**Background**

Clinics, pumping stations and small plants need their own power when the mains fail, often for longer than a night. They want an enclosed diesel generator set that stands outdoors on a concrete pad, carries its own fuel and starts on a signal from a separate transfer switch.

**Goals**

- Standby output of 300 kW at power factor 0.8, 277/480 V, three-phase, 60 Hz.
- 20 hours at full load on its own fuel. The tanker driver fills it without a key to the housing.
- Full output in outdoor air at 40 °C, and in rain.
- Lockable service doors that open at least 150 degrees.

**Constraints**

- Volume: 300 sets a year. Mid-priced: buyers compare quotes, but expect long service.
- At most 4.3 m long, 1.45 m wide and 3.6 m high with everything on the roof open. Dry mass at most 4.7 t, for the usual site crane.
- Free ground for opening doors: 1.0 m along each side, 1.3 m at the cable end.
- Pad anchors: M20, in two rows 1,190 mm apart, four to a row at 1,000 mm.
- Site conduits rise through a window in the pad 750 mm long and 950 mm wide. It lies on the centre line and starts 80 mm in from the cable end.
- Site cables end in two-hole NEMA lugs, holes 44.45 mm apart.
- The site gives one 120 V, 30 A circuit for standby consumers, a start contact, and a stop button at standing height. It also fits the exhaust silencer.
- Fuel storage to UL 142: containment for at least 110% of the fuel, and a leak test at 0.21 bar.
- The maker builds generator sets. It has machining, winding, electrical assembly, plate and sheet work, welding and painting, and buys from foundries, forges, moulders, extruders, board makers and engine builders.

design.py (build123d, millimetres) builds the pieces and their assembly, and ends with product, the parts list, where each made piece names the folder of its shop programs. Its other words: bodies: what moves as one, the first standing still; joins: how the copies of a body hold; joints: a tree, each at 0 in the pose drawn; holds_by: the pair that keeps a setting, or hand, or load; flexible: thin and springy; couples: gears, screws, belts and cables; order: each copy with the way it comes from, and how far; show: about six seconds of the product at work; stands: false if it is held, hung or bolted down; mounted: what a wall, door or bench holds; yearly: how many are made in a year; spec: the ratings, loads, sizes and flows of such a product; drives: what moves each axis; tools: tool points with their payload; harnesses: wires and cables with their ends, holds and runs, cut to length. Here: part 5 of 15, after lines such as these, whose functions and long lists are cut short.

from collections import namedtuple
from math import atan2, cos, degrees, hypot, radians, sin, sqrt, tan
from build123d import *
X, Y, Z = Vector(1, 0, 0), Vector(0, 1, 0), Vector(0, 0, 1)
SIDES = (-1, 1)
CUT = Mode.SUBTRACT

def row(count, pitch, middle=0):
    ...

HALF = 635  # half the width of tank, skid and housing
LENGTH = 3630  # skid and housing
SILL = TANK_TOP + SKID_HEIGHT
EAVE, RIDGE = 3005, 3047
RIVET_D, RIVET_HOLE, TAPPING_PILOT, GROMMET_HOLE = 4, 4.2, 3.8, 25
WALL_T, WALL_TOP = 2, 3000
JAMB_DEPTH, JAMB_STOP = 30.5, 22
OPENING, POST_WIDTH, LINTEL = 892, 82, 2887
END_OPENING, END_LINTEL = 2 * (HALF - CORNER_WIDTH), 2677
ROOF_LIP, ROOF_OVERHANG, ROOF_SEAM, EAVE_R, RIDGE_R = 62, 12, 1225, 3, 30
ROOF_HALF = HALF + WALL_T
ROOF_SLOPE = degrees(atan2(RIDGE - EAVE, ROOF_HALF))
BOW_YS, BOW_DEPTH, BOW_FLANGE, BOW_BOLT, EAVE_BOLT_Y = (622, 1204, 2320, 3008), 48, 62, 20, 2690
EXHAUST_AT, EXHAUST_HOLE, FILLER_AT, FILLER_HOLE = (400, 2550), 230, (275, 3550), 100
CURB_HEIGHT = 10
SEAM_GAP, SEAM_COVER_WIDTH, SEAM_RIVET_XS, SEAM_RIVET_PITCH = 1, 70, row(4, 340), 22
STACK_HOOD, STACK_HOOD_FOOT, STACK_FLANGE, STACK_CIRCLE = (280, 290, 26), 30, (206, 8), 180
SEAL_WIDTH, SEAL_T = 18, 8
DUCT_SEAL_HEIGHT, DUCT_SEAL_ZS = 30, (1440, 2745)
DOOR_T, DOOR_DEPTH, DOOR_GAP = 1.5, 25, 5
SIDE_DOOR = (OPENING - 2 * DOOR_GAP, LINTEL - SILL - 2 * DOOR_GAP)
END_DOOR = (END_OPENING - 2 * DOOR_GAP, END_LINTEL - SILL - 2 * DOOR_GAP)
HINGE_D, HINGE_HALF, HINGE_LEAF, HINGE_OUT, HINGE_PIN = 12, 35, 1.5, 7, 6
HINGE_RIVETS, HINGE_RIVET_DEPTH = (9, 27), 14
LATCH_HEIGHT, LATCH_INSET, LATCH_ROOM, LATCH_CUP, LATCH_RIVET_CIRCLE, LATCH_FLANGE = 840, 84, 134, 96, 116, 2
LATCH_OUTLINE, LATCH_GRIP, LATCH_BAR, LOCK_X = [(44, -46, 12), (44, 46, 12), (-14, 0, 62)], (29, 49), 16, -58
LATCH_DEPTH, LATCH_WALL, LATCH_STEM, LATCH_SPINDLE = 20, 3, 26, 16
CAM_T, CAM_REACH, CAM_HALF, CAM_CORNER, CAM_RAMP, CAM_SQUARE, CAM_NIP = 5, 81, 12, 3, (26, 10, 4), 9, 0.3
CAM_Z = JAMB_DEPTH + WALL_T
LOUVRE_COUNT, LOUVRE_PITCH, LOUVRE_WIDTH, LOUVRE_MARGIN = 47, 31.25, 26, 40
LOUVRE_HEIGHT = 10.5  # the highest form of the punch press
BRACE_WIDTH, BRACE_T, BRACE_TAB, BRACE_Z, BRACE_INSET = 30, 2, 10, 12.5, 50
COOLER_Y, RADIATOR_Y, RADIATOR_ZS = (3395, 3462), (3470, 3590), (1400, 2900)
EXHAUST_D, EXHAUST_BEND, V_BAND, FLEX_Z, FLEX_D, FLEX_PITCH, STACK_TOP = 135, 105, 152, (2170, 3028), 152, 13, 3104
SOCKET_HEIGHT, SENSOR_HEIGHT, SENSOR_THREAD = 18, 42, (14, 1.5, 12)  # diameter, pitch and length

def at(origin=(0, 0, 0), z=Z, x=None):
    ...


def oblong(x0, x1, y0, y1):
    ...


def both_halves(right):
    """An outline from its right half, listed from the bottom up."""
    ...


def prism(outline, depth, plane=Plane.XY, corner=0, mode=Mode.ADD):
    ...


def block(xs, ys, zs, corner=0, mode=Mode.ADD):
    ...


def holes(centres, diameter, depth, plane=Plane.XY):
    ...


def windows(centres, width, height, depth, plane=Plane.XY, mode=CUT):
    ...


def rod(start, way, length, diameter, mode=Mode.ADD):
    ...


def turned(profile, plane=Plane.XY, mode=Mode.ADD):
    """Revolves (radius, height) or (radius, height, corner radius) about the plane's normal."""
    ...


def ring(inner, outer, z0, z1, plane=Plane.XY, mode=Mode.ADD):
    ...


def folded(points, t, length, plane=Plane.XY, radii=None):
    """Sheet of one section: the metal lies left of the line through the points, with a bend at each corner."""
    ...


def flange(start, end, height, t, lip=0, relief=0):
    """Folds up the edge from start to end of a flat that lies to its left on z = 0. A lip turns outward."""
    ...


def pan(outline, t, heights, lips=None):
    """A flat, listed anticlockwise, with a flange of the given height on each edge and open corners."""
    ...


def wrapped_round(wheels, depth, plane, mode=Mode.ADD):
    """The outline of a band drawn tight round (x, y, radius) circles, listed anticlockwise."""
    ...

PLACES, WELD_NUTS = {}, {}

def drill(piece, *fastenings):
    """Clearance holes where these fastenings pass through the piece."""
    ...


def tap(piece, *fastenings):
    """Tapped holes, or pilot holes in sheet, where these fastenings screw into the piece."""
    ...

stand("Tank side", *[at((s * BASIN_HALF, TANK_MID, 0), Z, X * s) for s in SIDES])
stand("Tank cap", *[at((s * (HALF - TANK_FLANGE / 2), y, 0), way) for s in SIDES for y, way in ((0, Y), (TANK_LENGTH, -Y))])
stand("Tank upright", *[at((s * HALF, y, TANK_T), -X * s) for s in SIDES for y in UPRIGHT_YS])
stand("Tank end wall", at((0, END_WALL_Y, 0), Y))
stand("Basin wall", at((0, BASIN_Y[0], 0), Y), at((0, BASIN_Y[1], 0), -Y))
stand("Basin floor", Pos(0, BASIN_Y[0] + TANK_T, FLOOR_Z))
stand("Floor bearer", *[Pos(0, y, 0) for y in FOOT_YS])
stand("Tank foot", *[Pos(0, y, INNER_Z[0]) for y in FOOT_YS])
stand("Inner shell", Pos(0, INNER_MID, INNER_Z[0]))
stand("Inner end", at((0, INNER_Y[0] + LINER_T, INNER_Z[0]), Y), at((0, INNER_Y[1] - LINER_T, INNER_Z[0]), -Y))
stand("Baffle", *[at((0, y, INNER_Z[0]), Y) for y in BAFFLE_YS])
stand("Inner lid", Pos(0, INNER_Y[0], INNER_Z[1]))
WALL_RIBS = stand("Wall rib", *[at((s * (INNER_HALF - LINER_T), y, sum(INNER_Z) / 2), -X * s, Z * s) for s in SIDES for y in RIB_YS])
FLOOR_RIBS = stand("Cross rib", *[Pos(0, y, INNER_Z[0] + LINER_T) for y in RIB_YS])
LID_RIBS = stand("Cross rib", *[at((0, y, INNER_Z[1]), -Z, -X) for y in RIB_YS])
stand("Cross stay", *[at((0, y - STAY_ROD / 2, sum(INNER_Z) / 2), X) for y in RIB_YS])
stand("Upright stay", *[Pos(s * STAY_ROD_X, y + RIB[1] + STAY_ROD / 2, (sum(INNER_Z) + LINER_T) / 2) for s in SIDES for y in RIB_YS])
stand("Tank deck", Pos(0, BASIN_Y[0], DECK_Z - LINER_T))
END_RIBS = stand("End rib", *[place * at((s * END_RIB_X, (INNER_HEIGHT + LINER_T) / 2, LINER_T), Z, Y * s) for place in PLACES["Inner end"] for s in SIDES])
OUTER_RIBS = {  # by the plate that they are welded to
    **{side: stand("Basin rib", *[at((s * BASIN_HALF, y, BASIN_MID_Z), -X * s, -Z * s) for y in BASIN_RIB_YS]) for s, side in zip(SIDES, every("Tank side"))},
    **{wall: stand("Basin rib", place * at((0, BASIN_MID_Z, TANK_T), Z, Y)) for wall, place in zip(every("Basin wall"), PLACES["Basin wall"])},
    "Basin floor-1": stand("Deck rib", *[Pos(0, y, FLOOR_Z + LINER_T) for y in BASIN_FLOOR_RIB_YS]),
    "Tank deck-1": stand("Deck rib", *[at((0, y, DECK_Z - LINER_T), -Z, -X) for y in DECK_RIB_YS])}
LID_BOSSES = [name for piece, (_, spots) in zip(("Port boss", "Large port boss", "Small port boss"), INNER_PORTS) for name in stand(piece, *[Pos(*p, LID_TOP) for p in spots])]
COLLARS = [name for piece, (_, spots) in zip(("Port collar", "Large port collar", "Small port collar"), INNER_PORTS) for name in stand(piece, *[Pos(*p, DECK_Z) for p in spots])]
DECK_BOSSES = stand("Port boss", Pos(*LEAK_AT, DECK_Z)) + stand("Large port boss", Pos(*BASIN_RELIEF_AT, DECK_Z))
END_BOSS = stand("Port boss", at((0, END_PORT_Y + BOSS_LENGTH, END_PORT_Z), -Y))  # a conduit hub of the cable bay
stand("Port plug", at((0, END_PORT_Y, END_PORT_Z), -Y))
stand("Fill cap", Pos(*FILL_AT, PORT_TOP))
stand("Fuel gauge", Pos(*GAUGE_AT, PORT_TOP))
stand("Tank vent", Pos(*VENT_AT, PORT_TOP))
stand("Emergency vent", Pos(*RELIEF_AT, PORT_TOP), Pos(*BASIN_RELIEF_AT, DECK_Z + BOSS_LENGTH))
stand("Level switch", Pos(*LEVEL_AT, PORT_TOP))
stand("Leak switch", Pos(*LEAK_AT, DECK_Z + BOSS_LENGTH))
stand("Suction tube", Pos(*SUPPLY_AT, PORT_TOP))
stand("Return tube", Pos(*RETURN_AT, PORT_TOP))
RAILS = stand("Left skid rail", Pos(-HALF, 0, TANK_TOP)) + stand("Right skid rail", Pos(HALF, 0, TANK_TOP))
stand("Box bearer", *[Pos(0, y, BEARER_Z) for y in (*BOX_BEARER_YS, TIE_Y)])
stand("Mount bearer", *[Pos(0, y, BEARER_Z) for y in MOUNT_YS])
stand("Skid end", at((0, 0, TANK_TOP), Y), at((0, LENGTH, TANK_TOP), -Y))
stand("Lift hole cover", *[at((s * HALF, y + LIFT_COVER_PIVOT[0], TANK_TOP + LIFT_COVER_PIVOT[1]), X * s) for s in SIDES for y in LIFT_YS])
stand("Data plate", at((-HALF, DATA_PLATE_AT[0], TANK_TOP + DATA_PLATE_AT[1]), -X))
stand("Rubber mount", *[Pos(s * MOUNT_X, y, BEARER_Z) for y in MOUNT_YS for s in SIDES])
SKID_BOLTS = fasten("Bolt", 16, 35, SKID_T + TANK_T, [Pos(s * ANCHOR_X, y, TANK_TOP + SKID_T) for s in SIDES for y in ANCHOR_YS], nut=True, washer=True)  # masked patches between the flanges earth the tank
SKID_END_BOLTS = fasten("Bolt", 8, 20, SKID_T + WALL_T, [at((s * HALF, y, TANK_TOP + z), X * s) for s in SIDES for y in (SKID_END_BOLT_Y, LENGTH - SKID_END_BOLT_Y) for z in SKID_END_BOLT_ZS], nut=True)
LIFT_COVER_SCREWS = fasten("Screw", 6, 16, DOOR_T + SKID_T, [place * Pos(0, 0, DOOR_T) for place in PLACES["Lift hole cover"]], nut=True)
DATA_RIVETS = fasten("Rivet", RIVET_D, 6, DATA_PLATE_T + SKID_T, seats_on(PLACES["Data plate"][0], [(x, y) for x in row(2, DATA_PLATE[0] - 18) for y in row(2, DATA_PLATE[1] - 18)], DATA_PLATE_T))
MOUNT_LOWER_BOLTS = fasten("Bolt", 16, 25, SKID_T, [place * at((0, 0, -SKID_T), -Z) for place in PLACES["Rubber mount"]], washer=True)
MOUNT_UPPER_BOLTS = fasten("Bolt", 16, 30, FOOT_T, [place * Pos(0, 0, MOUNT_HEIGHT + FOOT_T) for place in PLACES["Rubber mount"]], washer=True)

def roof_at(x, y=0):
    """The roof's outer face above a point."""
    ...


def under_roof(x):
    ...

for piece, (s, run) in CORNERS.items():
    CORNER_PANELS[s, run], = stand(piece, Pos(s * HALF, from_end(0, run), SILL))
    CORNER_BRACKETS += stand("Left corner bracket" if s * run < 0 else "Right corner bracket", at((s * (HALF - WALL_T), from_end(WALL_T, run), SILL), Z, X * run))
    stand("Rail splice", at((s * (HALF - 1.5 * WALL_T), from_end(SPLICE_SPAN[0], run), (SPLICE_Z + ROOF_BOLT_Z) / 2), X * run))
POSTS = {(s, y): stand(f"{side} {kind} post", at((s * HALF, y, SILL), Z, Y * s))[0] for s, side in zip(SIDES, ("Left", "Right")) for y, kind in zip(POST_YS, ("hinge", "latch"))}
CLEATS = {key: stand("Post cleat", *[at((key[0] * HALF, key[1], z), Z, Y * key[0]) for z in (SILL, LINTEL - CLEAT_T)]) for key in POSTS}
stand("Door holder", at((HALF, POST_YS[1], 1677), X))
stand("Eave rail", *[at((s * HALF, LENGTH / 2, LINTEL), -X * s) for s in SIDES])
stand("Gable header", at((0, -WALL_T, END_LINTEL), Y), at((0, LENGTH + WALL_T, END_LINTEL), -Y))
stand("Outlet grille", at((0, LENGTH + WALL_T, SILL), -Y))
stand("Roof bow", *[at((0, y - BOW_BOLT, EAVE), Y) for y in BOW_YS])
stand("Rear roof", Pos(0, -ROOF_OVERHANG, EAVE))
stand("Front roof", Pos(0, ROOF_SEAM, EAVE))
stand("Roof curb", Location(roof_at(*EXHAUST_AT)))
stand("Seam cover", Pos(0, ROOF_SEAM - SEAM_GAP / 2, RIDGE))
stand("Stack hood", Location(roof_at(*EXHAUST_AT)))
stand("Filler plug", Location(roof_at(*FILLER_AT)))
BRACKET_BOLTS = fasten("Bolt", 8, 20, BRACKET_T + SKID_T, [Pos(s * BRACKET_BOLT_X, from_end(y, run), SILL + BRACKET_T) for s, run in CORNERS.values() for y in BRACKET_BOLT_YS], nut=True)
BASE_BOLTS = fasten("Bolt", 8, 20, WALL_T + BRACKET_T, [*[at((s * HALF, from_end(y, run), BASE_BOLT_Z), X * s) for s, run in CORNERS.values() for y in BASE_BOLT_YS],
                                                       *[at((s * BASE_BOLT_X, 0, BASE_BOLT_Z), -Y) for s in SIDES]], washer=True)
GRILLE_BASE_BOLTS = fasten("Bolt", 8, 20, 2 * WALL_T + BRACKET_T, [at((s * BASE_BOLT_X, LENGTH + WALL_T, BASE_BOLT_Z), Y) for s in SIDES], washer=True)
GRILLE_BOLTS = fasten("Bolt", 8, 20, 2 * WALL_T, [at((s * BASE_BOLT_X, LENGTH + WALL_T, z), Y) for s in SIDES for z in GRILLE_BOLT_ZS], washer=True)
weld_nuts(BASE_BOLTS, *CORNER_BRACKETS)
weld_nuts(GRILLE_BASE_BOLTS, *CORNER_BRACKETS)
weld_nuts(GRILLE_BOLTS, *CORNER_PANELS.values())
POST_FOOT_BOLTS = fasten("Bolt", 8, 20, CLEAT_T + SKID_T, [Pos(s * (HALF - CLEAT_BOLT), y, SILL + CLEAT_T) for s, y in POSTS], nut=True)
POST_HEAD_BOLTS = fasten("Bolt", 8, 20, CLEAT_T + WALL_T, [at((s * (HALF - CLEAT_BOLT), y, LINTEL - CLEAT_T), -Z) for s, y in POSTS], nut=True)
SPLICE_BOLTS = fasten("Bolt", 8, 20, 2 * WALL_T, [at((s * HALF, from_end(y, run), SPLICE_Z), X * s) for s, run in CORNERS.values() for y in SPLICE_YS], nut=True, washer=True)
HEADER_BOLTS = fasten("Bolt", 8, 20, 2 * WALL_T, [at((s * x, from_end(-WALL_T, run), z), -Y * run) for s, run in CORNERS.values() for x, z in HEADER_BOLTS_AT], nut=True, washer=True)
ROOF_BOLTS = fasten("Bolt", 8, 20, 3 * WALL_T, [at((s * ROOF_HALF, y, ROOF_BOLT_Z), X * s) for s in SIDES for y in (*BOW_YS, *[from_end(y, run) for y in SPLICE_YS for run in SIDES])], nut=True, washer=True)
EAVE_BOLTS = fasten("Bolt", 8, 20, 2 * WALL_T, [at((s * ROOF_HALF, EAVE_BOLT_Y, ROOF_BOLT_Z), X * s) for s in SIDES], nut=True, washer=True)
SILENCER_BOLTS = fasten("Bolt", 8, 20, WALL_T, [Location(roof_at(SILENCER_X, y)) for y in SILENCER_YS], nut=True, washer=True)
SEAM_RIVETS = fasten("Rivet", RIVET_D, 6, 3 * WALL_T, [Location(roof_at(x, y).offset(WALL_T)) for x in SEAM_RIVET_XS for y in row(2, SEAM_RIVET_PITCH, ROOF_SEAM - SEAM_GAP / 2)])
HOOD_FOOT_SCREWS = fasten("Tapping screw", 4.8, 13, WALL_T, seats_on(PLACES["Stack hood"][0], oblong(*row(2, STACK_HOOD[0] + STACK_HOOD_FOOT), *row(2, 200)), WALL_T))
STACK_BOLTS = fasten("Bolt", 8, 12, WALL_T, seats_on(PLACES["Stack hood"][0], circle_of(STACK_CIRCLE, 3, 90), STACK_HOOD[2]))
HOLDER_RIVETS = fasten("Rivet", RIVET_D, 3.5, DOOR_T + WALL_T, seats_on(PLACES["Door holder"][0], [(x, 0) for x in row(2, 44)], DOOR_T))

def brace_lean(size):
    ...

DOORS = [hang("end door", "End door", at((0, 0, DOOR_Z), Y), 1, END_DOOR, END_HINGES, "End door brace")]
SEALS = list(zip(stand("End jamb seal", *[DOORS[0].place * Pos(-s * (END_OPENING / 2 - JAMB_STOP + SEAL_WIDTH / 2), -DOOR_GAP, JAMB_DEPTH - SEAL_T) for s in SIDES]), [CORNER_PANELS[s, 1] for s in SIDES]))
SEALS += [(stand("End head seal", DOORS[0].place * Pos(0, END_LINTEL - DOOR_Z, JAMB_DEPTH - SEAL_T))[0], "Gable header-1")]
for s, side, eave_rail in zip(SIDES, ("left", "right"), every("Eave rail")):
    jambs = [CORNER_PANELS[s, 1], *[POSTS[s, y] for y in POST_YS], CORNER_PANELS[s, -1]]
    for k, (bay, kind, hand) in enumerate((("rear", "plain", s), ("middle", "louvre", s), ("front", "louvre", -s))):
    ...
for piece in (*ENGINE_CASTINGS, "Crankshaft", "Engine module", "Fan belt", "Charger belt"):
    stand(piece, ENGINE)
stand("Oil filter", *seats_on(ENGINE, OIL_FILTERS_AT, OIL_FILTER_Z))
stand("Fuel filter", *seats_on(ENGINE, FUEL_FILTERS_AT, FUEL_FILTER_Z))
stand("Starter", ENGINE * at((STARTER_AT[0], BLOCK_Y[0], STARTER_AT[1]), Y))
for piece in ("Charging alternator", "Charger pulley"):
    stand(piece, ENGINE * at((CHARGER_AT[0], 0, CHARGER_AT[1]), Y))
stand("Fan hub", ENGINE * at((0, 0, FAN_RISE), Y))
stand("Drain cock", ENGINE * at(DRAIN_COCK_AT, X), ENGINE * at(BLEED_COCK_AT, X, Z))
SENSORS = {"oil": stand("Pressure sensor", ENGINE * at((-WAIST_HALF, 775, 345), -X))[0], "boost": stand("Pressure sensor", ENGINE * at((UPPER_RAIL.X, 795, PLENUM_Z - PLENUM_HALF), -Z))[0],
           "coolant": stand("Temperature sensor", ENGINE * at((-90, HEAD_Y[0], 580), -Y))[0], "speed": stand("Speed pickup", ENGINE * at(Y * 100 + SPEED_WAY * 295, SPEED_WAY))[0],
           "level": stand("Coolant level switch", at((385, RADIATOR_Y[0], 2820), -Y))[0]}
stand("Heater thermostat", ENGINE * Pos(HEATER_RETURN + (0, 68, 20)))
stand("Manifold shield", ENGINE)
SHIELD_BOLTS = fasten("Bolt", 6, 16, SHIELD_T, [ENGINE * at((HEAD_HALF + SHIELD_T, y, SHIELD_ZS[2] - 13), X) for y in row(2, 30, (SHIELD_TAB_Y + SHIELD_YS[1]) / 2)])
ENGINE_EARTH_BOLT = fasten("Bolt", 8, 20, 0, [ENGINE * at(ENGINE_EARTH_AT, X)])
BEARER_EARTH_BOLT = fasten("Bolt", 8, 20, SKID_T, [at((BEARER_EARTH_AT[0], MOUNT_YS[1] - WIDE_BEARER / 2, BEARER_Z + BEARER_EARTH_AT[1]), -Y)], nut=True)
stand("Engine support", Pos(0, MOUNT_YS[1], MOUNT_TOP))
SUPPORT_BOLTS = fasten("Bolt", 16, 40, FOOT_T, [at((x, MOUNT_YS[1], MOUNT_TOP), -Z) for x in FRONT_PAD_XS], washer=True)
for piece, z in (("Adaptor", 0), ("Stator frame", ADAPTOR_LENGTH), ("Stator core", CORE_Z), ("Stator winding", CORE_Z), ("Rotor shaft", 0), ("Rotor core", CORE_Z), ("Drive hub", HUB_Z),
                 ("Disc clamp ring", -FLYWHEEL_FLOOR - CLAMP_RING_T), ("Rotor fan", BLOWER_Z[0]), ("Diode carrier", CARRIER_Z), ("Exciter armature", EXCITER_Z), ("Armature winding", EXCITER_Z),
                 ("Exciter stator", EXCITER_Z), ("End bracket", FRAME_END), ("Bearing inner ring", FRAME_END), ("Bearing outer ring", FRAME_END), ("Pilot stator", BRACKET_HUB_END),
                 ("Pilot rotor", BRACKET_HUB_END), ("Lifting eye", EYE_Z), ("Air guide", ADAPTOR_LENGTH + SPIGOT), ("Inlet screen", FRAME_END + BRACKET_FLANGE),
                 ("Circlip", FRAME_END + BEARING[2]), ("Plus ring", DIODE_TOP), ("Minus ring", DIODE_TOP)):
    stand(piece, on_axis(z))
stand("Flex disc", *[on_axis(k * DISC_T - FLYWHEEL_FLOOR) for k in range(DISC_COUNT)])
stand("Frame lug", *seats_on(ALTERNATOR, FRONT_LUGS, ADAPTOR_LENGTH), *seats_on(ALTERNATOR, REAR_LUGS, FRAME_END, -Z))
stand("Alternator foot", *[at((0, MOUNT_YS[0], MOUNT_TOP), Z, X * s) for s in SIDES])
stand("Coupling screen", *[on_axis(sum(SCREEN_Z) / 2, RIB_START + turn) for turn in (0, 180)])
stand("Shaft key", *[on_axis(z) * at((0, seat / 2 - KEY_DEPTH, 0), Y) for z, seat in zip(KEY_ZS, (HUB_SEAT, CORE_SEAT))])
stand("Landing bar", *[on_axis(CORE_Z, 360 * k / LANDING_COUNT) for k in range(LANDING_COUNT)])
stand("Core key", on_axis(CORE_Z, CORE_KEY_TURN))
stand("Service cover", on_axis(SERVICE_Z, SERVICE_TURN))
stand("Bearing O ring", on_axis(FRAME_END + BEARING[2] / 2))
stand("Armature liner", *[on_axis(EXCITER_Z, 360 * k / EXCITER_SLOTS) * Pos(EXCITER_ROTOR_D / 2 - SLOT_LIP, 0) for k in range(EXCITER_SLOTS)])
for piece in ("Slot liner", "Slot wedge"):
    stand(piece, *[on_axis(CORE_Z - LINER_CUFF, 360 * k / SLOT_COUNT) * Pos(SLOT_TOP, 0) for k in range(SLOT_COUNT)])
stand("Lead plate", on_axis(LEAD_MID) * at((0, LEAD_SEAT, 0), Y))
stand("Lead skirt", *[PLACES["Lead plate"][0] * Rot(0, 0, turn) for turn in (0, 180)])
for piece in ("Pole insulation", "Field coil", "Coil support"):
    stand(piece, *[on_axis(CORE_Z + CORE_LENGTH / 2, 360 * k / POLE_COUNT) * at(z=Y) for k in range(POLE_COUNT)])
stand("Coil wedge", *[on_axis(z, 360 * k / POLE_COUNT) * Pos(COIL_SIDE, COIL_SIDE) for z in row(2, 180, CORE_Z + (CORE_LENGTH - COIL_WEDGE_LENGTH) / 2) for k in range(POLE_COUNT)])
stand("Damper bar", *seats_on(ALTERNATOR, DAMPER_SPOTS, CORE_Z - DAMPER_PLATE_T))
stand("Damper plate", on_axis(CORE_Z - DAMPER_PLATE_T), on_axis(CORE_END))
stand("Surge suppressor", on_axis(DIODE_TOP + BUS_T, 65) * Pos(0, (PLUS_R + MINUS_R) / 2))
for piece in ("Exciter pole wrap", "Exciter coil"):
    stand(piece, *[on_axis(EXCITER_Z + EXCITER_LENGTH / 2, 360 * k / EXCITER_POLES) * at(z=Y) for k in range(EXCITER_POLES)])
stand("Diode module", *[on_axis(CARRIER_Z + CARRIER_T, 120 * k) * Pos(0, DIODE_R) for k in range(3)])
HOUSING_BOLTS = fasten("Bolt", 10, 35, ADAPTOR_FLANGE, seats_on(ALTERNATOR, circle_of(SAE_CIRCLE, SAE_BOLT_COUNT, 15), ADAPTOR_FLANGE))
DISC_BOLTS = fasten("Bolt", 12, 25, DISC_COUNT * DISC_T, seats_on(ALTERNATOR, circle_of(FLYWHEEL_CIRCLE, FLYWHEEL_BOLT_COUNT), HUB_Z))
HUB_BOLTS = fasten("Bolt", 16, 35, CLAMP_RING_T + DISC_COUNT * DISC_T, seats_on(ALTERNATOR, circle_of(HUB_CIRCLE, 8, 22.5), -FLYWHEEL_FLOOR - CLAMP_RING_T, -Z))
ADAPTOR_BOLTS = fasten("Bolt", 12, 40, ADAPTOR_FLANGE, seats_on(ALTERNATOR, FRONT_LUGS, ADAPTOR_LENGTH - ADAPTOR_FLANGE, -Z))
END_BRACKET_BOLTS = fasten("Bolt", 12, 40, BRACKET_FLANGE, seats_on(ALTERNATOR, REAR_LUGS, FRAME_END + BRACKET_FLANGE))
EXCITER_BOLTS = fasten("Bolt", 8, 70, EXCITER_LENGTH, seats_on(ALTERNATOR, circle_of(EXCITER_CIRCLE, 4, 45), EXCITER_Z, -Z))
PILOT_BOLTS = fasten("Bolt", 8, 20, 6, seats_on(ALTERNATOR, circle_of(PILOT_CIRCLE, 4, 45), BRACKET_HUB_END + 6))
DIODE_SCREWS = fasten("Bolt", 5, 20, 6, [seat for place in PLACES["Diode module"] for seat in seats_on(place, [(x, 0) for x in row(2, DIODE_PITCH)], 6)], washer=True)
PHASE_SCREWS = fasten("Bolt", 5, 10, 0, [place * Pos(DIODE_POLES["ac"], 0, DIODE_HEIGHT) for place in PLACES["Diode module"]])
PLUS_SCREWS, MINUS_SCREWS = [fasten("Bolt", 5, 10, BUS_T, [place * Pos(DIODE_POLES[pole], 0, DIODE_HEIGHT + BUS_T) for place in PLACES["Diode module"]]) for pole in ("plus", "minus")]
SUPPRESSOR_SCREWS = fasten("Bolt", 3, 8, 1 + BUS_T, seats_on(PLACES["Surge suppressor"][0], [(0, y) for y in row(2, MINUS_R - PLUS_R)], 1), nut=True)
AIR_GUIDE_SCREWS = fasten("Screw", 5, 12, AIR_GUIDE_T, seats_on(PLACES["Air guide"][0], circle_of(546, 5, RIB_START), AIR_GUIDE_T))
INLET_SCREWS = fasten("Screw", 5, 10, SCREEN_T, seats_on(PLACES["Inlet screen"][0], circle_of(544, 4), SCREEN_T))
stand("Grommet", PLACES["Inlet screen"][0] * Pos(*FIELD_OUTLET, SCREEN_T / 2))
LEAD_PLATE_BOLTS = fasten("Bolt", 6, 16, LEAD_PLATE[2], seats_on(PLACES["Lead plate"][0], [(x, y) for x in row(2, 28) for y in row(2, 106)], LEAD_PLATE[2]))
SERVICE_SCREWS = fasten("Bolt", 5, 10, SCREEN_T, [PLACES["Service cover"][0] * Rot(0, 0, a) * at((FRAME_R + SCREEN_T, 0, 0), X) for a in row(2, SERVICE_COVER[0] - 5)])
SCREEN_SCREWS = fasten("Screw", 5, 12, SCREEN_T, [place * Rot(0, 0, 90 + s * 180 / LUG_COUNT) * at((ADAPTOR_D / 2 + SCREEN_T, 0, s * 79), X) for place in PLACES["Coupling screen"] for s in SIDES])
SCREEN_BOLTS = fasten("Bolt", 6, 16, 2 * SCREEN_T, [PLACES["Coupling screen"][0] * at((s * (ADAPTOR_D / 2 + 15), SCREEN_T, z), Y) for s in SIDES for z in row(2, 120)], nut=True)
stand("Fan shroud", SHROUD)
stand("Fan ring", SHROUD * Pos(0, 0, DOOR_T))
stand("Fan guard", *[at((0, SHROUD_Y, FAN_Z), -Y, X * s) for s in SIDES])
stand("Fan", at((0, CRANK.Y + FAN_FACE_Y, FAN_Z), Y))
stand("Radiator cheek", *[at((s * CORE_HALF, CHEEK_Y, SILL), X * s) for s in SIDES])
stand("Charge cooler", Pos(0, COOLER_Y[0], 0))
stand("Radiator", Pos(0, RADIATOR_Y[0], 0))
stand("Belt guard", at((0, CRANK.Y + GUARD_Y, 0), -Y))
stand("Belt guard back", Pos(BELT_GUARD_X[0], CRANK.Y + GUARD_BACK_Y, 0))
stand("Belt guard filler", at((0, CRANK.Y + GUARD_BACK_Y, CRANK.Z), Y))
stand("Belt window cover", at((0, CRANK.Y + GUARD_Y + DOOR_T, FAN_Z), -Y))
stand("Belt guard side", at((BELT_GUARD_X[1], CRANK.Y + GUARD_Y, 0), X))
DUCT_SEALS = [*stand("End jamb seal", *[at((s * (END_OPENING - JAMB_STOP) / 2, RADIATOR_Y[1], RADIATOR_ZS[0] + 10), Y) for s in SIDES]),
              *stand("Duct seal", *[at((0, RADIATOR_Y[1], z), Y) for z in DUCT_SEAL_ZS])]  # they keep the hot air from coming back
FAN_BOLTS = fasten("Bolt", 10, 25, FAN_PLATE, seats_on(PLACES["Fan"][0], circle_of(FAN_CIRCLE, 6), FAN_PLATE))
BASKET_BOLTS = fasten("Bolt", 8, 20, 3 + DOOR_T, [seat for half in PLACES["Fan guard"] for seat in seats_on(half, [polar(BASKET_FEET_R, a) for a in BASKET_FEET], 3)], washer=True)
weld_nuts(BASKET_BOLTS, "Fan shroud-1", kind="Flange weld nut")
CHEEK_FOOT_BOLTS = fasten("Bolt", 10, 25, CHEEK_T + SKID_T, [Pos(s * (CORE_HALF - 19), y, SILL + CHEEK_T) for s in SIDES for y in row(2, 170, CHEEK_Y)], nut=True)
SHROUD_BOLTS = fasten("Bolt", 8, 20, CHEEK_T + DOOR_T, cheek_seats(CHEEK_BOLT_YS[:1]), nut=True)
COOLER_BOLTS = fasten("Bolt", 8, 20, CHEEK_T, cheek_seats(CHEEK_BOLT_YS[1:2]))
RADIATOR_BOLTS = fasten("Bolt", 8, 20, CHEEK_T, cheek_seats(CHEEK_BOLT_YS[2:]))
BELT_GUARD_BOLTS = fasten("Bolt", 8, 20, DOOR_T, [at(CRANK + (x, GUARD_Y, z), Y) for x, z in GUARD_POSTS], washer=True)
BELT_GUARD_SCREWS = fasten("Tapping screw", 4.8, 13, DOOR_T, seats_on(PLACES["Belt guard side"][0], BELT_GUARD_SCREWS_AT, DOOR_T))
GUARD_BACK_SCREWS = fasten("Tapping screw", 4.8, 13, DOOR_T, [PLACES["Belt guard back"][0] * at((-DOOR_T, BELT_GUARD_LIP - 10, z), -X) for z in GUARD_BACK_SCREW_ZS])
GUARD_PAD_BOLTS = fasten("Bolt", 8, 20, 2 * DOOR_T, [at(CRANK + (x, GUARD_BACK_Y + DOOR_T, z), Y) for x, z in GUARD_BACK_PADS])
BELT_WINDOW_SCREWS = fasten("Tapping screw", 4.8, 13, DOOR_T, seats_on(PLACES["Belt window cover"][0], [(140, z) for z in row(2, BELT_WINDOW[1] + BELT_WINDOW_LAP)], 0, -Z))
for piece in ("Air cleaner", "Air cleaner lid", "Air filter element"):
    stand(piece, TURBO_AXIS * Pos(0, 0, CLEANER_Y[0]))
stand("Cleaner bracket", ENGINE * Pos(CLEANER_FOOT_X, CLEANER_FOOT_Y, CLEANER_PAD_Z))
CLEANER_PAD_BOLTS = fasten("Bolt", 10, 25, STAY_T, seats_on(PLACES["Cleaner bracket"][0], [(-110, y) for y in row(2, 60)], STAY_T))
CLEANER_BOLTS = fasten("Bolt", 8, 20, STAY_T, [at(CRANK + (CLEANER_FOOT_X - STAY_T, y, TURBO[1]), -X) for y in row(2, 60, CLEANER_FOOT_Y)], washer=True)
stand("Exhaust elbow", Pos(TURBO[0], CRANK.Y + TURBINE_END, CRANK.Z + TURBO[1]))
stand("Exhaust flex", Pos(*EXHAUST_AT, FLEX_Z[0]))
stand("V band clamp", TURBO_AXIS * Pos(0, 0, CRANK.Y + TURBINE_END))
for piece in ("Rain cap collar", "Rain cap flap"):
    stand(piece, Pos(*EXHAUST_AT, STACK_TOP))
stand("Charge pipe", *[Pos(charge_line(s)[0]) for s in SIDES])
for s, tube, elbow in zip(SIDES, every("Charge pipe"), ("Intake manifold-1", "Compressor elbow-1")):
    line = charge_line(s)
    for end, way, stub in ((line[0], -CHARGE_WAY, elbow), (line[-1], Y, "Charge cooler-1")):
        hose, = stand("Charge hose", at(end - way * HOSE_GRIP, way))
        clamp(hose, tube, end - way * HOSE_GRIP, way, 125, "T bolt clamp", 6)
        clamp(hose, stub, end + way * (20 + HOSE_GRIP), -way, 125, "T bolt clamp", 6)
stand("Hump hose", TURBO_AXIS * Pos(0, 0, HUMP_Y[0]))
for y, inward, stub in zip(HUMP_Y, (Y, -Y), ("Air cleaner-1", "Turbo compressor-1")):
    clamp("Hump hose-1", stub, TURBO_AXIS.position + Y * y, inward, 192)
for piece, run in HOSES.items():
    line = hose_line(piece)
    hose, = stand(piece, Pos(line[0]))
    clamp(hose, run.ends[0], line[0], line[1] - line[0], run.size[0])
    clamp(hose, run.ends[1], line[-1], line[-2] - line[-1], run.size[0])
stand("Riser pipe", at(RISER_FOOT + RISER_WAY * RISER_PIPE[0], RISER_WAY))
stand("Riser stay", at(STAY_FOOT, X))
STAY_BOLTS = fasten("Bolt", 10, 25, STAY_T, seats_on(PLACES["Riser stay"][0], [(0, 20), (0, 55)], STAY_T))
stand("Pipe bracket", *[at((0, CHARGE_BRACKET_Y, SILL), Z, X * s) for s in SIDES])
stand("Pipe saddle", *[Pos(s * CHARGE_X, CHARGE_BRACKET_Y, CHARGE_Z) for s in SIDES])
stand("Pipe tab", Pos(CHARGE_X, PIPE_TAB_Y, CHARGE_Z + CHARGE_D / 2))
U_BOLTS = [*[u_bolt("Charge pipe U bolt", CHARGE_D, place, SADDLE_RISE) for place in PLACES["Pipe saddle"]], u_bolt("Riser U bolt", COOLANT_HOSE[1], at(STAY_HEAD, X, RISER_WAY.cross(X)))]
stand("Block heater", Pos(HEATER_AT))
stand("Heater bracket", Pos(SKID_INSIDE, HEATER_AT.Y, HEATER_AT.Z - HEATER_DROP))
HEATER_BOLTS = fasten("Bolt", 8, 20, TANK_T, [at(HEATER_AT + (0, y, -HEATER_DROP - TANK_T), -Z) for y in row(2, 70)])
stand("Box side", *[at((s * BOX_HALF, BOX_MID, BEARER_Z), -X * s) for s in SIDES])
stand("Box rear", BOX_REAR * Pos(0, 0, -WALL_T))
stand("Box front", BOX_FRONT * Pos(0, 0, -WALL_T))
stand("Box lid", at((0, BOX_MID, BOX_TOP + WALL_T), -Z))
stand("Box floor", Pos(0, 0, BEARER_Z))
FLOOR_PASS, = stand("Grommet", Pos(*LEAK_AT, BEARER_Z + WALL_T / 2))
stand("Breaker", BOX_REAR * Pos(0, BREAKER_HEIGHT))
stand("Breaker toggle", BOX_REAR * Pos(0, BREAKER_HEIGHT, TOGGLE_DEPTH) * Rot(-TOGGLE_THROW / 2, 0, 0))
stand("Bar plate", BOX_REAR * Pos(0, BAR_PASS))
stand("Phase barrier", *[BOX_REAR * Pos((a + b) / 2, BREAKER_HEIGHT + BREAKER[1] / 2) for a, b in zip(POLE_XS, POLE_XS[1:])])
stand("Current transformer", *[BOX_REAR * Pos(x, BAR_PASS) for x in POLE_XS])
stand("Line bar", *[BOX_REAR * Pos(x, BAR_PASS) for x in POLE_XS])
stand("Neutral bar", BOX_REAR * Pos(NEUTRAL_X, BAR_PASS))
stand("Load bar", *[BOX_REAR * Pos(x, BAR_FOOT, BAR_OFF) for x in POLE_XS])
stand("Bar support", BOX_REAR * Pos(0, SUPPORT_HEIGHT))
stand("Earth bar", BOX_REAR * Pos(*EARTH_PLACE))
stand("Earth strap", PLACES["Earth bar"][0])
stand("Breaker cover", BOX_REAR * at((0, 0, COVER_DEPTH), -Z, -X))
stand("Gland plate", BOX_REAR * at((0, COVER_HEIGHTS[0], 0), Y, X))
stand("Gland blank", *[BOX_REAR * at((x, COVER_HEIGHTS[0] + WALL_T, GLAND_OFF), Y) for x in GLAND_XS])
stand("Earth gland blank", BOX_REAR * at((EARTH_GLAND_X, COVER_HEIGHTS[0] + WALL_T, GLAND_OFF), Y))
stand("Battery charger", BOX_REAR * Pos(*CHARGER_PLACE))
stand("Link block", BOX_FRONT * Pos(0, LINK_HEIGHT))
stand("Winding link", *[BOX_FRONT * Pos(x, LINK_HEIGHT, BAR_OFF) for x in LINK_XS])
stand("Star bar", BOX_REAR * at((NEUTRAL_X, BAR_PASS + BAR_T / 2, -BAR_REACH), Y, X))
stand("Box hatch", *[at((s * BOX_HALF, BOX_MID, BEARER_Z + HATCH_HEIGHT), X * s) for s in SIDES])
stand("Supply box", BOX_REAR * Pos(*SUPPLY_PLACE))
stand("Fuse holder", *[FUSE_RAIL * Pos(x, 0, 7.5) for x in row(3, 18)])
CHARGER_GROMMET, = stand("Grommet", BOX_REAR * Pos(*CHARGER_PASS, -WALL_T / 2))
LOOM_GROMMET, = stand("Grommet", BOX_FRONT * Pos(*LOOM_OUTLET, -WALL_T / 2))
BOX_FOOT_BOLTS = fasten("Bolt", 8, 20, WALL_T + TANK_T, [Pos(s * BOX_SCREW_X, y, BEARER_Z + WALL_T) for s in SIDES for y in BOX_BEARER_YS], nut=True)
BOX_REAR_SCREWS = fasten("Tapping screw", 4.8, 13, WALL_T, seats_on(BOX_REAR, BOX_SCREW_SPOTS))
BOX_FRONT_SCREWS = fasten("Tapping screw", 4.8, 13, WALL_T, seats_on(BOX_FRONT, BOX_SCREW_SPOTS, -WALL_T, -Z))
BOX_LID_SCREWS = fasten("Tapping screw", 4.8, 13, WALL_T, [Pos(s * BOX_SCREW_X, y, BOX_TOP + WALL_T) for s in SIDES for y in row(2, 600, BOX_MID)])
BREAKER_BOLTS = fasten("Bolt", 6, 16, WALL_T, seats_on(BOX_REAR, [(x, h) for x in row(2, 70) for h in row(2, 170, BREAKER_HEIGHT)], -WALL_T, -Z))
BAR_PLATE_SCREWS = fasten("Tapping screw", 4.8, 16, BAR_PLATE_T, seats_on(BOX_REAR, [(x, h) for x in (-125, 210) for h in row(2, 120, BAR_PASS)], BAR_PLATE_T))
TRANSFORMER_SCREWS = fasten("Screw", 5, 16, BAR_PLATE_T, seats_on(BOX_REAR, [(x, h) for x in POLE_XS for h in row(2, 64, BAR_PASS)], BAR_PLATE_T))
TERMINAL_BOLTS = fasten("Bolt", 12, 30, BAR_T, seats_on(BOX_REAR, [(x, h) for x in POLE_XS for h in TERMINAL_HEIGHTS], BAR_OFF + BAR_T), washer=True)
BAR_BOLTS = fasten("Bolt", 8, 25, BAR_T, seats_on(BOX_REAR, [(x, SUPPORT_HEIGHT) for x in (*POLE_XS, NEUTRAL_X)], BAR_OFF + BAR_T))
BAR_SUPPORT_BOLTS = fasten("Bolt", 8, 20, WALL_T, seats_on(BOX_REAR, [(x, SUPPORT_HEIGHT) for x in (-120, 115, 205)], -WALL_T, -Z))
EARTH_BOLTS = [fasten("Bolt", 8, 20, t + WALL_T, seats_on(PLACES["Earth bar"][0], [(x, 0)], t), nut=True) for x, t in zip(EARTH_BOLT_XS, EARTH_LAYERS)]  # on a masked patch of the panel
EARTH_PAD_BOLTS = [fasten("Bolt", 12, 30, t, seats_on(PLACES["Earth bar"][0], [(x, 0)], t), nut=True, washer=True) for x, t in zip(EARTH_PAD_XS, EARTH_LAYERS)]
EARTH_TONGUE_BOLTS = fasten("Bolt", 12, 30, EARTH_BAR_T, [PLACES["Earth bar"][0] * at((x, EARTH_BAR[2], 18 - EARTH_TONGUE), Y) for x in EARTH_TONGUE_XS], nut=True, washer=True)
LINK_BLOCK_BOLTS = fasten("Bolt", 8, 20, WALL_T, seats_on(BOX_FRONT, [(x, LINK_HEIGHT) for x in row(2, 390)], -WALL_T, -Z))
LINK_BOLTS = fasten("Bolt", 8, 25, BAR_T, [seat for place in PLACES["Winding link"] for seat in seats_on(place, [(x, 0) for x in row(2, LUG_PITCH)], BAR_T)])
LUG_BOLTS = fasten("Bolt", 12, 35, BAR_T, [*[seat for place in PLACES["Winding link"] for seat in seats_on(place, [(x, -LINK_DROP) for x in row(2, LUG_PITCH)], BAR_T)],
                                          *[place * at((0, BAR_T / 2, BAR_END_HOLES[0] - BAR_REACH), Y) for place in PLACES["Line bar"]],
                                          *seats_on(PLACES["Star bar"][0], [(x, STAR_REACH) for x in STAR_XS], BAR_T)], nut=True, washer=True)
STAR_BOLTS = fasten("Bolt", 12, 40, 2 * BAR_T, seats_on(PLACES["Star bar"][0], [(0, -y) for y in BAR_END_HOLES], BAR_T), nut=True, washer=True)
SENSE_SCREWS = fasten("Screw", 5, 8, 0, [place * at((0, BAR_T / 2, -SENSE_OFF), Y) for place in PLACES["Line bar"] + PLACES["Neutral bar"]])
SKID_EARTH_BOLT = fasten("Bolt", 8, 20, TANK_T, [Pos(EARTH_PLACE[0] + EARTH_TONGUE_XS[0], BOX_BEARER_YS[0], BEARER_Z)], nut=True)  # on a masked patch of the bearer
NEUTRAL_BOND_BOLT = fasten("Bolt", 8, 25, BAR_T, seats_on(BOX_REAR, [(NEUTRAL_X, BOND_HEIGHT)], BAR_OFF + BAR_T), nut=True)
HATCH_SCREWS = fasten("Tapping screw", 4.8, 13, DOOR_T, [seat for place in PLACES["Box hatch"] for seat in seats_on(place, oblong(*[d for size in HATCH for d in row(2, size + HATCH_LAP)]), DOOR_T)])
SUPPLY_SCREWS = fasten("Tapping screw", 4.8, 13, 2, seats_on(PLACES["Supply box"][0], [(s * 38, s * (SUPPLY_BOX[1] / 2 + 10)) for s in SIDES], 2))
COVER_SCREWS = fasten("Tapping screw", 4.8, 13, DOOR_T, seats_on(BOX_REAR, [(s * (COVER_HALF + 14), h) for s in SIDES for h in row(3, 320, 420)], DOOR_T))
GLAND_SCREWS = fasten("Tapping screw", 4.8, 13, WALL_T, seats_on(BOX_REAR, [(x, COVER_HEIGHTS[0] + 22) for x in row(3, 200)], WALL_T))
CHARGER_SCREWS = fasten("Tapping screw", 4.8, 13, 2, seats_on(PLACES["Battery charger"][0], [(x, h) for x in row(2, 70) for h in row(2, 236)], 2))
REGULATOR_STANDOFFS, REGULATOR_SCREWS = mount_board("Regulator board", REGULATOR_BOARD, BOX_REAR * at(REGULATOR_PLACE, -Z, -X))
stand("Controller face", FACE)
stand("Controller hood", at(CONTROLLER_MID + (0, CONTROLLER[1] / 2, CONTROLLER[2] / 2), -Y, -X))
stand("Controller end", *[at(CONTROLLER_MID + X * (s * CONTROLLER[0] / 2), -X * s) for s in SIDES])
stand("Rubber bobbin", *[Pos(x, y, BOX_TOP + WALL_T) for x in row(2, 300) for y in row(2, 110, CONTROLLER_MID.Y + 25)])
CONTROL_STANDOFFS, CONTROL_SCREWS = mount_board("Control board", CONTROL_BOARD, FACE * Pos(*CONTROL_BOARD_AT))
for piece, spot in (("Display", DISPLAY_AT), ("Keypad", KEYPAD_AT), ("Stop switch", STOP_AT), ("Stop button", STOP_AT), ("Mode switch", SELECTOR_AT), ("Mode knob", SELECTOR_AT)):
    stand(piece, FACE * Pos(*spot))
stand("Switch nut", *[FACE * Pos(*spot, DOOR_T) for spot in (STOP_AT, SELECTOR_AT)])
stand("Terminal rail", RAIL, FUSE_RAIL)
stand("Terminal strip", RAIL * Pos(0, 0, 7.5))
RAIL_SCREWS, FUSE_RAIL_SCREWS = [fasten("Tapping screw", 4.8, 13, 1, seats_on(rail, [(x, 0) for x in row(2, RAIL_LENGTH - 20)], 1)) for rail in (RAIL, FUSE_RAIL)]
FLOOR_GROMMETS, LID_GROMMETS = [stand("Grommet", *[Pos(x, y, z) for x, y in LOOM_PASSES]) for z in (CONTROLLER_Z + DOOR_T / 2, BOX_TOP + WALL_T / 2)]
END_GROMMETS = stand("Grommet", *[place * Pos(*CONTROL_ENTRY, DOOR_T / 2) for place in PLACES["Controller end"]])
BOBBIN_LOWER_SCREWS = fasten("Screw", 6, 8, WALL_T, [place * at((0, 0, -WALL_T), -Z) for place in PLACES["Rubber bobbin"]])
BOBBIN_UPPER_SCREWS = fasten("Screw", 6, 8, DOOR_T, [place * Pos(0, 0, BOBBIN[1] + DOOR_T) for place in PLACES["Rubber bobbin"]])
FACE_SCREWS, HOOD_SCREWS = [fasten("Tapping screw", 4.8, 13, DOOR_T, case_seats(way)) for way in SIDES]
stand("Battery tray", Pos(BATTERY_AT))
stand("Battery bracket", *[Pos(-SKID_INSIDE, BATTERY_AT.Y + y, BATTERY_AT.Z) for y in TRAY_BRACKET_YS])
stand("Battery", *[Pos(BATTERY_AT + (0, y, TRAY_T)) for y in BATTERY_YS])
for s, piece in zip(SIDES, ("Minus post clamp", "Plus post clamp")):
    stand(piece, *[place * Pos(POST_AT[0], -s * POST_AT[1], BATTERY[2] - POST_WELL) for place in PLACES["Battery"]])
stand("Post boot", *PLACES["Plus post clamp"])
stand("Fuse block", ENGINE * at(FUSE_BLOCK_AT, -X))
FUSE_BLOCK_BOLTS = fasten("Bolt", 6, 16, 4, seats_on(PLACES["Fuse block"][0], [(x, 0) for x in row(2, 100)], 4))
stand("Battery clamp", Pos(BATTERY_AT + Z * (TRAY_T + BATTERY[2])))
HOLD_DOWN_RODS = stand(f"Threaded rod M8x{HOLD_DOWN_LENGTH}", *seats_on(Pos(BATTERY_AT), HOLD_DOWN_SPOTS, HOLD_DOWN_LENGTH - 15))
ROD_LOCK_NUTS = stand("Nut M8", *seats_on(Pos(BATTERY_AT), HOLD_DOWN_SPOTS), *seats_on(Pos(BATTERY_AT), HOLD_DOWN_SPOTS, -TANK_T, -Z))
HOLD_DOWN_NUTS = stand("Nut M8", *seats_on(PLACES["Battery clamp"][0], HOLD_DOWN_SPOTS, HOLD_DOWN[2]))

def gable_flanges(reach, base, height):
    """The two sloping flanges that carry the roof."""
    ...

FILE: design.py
def make_roof_bow():
    half = HALF - WALL_T
    end, crown = under_roof(half) - EAVE, under_roof(0) - EAVE
    with BuildPart() as bow:
        prism([(0, crown - BOW_DEPTH), (half, end - BOW_DEPTH), (half, end), (0, crown), (-half, end), (-half, end - BOW_DEPTH)], WALL_T)
        gable_flanges(half - 30, EAVE, BOW_FLANGE)
        flange((half, end - BOW_DEPTH + 2), (half, end - 8), 36, WALL_T, relief=10)
        flange((-half, end - 8), (-half, end - BOW_DEPTH + 2), 36, WALL_T, relief=10)
        drill("Roof bow", ROOF_BOLTS)
        with Locations(*[PLACES["Roof bow"][1].inverse() * seat for seat in SEAM_RIVETS.seats]):  # punched in all, used in the one under the seam
            Cylinder(RIVET_HOLE / 2, 2 * SEAM_RIVETS.grip + 1, mode=CUT)
    return bow.part


def roof_sheet(length):
    folded([(ROOF_HALF, -ROOF_LIP), (ROOF_HALF, 0), (0, RIDGE - EAVE), (-ROOF_HALF, 0), (-ROOF_HALF, -ROOF_LIP)], WALL_T, length, Plane.XZ.offset(-length), (EAVE_R, RIDGE_R, EAVE_R))


def make_rear_roof():
    with BuildPart() as roof:
        roof_sheet(ROOF_OVERHANG + ROOF_SEAM - SEAM_GAP)
        drill("Rear roof", ROOF_BOLTS, SEAM_RIVETS)
    return roof.part


def make_front_roof():
    with BuildPart() as roof:
        roof_sheet(LENGTH + ROOF_OVERHANG - ROOF_SEAM)
        for spot, d in ((EXHAUST_AT, EXHAUST_HOLE), (FILLER_AT, FILLER_HOLE)):
            rod(roof_at(*spot).offset(1).origin - (0, ROOF_SEAM, EAVE), -roof_at(*spot).z_dir, WALL_T + 2, d, CUT)
        drill("Front roof", ROOF_BOLTS, EAVE_BOLTS, SILENCER_BOLTS, SEAM_RIVETS)
        tap("Front roof", HOOD_FOOT_SCREWS)
    return roof.part


def make_seam_cover():  # bedded in sealant, and riveted through both roof sheets to the bow
    reach = HALF - 3
    with BuildPart() as cover:
        folded([(x, -abs(x) * tan(radians(ROOF_SLOPE))) for x in row(3, reach)], WALL_T, SEAM_COVER_WIDTH, Plane.XZ.offset(-SEAM_COVER_WIDTH / 2), [RIDGE_R + WALL_T])
        drill("Seam cover", SEAM_RIVETS)
    return cover.part


def make_stack_hood():  # anchors the upper end of the exhaust's bellows, and keeps the rain from the roof's hole
    width, length, height = STACK_HOOD
    inner = width / 2 - WALL_T
    with BuildPart() as hood:
        folded(both_halves([(width / 2 + STACK_HOOD_FOOT, 0), (inner, 0), (inner, height - WALL_T)])[::-1], WALL_T, length, Plane.XZ.offset(-length / 2))
        holes([(0, 0)], EXHAUST_D + 12, height)
        drill("Stack hood", HOOD_FOOT_SCREWS, STACK_BOLTS)
    return hood.part


def make_roof_curb():  # leads the roof's water round the exhaust's hole, under the stack hood
    with BuildPart() as curb:
        ring(EXHAUST_HOLE, EXHAUST_HOLE + 2 * WALL_T, 0, CURB_HEIGHT)
    return curb.part


def make_filler_plug():
    r = FILLER_HOLE / 2
    with BuildPart() as plug:
        turned([(0, 0), (r - 5, 0), (r - 5, -8), (r - 1, -8), (r + 1, -WALL_T - 0.2), (r, -WALL_T - 0.2), (r, 0), (r + 9, 0), (r + 6, 4), (0, 4)])
    return plug.part


def make_side_jamb_seal(length=LINTEL - SILL):
    with BuildPart() as seal:
        prism(oblong(-SEAL_WIDTH / 2, SEAL_WIDTH / 2, 0, length), SEAL_T)
    return seal.part


def make_end_jamb_seal():
    return make_side_jamb_seal(END_LINTEL - SILL)


def make_side_head_seal(opening=OPENING):
    with BuildPart() as seal:
        prism(oblong(*row(2, opening - 2 * JAMB_STOP - 2), -12, 0), SEAL_T)
    return seal.part


def make_end_head_seal():
    return make_side_head_seal(END_OPENING)


def make_duct_seal():
    with BuildPart() as seal:
        prism(oblong(*row(2, END_OPENING - 2 * JAMB_STOP - 2), *row(2, DUCT_SEAL_HEIGHT)), LENGTH - RADIATOR_Y[1])
    return seal.part


# ======== Doors


def louvre_hood(length):
    """The wedge that the forming punch raises: cut along its upper edge, falling to the other three."""
    with BuildPart() as hood:
        prism([(-LOUVRE_WIDTH / 2, 0), (LOUVRE_WIDTH / 2, 0), (LOUVRE_WIDTH / 2, LOUVRE_HEIGHT)], length, Plane.YZ.offset(-length / 2))
        prism(both_halves([(length / 2, 0), (length / 2 - LOUVRE_HEIGHT, LOUVRE_HEIGHT)]), LOUVRE_WIDTH, Plane.XZ.offset(-LOUVRE_WIDTH / 2), mode=Mode.INTERSECT)
    return hood.part


def louvres(hand):
    """Length and middles of the full louvres, and of the short ones beside the latch."""
    full, short_by = SIDE_DOOR[0] - 2 * LOUVRE_MARGIN, LATCH_ROOM
    heights = row(LOUVRE_COUNT, LOUVRE_PITCH, SIDE_DOOR[1] / 2)
    beside = [y for y in heights if abs(y - LATCH_HEIGHT) < (LATCH_ROOM + LOUVRE_WIDTH) / 2 + 3]
    return [(full, [(0, y) for y in heights if y not in beside]), (full - short_by, [(hand * short_by / 2, y) for y in beside])]


def door_leaf(piece, size, louvred=False):
    door, (width, height) = next(d for d in DOORS if d.leaf == f"{piece}-1"), size
    with BuildPart() as leaf:
        pan(oblong(-width / 2, width / 2, 0, height), DOOR_T, 4 * [DOOR_DEPTH])
        holes([(-door.hand * (width / 2 - LATCH_INSET), LATCH_HEIGHT)], LATCH_CUP + 0.5, DOOR_T)
        drill(piece, door.leaf_rivets, door.latch_rivets)
        for length, middles in louvres(door.hand) if louvred else ():
            hood = louvre_hood(length)
            with Locations(*[(x, y, DOOR_T) for x, y in middles]):
                add(hood)
            with Locations(*middles):
                add(hood, mode=CUT)
    return leaf.part


def make_end_door():
    return door_leaf("End door", END_DOOR)


def make_left_hung_plain_door():
    return door_leaf("Left hung plain door", SIDE_DOOR)


def make_right_hung_plain_door():
    return door_leaf("Right hung plain door", SIDE_DOOR)


def make_left_hung_louvre_door():
    return door_leaf("Left hung louvre door", SIDE_DOOR, louvred=True)


def make_right_hung_louvre_door():
    return door_leaf("Right hung louvre door", SIDE_DOOR, louvred=True)


def make_side_door_brace(size=SIDE_DOOR):
    x, y, half = size[0] / 2 - BRACE_INSET, size[1] / 2 - DOOR_T, BRACE_WIDTH / 2 / cos(radians(brace_lean(size)))
    with BuildPart() as brace:
        pan([(s * u, s * v) for s in SIDES for u, v in ((x + half, y - BRACE_TAB), (x + half, y), (x - half, y), (x - half, y - BRACE_TAB))], BRACE_T, 2 * (0, BRACE_TAB, 0, 0))
    return brace.part


def make_end_door_brace():
    return make_side_door_brace(END_DOOR)


def hinge_half(leaf_side, way):
    """A barrel along y with its leaf in the gap beside the door."""
    rod((0, 0, 0), Y * way, HINGE_HALF, HINGE_D)
    block((leaf_side * (DOOR_GAP / 2 - HINGE_LEAF), leaf_side * DOOR_GAP / 2), (0, way * HINGE_HALF), (0, HINGE_OUT + 22))
    holes([(way * y, HINGE_OUT + HINGE_RIVET_DEPTH) for y in HINGE_RIVETS], RIVET_HOLE, DOOR_GAP, Plane.YZ.offset(-DOOR_GAP / 2))


def make_left_hinge_pin(hand=1):
    with BuildPart() as pin:
        hinge_half(hand, -1)
        rod((0, 0, 0), Y, 25, HINGE_PIN - 0.2)
    return pin.part


def make_right_hinge_pin():
    return make_left_hinge_pin(-1)


def make_left_hinge_socket(hand=1):
    with BuildPart() as socket:
        hinge_half(-hand, 1)
        rod((0, 0, 0), Y, 28, HINGE_PIN, CUT)
    return socket.part


def make_right_hinge_socket():
    return make_left_hinge_socket(-1)


def make_latch_housing():
    with BuildPart() as housing:
        wrapped_round(LATCH_OUTLINE, LATCH_FLANGE, Plane.XY.offset(-LATCH_FLANGE))
        chamfer(housing.edges().group_by(Axis.Z)[0], 1)
        rod((0, 0, 0), Z, LATCH_DEPTH, LATCH_CUP)
        rod((0, 0, 0), Z, CAM_Z - 0.5, LATCH_STEM)
        rod((0, 0, LATCH_DEPTH - LATCH_WALL), -Z, LATCH_DEPTH, LATCH_CUP - 2 * LATCH_WALL, CUT)
        rod((0, 0, 0), Z, CAM_Z, LATCH_SPINDLE, CUT)
        rod((LOCK_X, 0, 0), -Z, 7, 17)  # lock barrel
        block(row(2, 2, LOCK_X), row(2, 8), (-7, -LATCH_FLANGE), mode=CUT)
        drill("Latch housing", DOORS[0].latch_rivets)
    return housing.part


def make_latch_handle():
    """A dish that turns in the cup, with an oval rim and a bar between two finger wells."""
    floor, face, rim = LATCH_DEPTH - LATCH_WALL, -7, 7
    with BuildPart() as handle:
        rod((0, 0, floor), -Z, floor + LATCH_FLANGE + 0.3, LATCH_CUP - 2 * LATCH_WALL - 0.6)
        with BuildSketch(Plane.XY.offset(face)):
            Ellipse(*LATCH_GRIP)
        extrude(amount=-face - LATCH_FLANGE - 0.3)
        with BuildSketch(Plane.XY.offset(face)):
            Ellipse(*[half - rim for half in LATCH_GRIP])
            Rectangle(LATCH_CUP, LATCH_BAR, mode=CUT)
        extrude(amount=floor - face - LATCH_WALL, mode=CUT)
        rod((0, 0, floor), Z, CAM_Z - floor, LATCH_SPINDLE - 0.1)
        block(row(2, CAM_SQUARE - 0.1), row(2, CAM_SQUARE - 0.1), (CAM_Z, CAM_Z + CAM_T - CAM_NIP))
        tap("Latch handle", DOORS[0].cam_screw)
    return handle.part


def cam_blank():
    wrapped_round([(0, 0, CAM_HALF), *[(CAM_REACH - CAM_CORNER, s * (CAM_HALF - CAM_CORNER), CAM_CORNER) for s in SIDES]], CAM_T, Plane.XY)
    windows([(0, 0)], CAM_SQUARE, CAM_SQUARE, CAM_T)


def make_latch_cam():
    length, run, rise = CAM_RAMP
    with BuildPart() as cam:
        cam_blank()
        for s in SIDES:  # ramps that draw the door onto its seals
            prism([(s * (CAM_HALF - run), 0), (s * CAM_HALF, 0), (s * CAM_HALF, rise)], length, Plane.YZ.offset(CAM_REACH - length), mode=CUT)
        prism([(CAM_REACH - run, 0), (CAM_REACH, 0), (CAM_REACH, rise)], 2 * CAM_HALF, Plane.XZ.offset(-CAM_HALF), mode=CUT)
    return cam.part


# ======== Engine


def across_engine(y):
    """The plane square to the crank at y, with x to the right; its normal points to the rear."""
    return Plane.XZ.offset(-y)


def sensor_port(piece, sensor):
    d, _, length = SENSOR_THREAD
    with Locations(PLACES[piece][0].inverse() * PLACES[sensor][0]):
        Cylinder(d / 2, 2 * (length + 4), mode=CUT)


def scroll(plane, radius, neck, diameters):
    """A volute that winds anticlockwise from its throat on the plane's x axis; its neck leaves along -y."""
    (mouth, throat, tongue), wrap = diameters, 300
    ends = [Plane(Location(plane) * Rot(0, 0, angle) * at((radius, 0, 0), Y, -X)) for angle in (0, wrap)]
    with BuildLine(plane) as path:
        CenterArc((0, 0), radius, 0, wrap)
    with BuildSketch(ends[0]) as wide:
        Circle(throat / 2 - 1)
    with BuildSketch(ends[1]) as narrow:
        Circle(tongue / 2)
    sweep([wide.sketch, narrow.sketch], path.line.edge(), multisection=True)
    turned([(0, -neck), (mouth / 2, -neck), (throat / 2, 1), (0, 1)], ends[0])
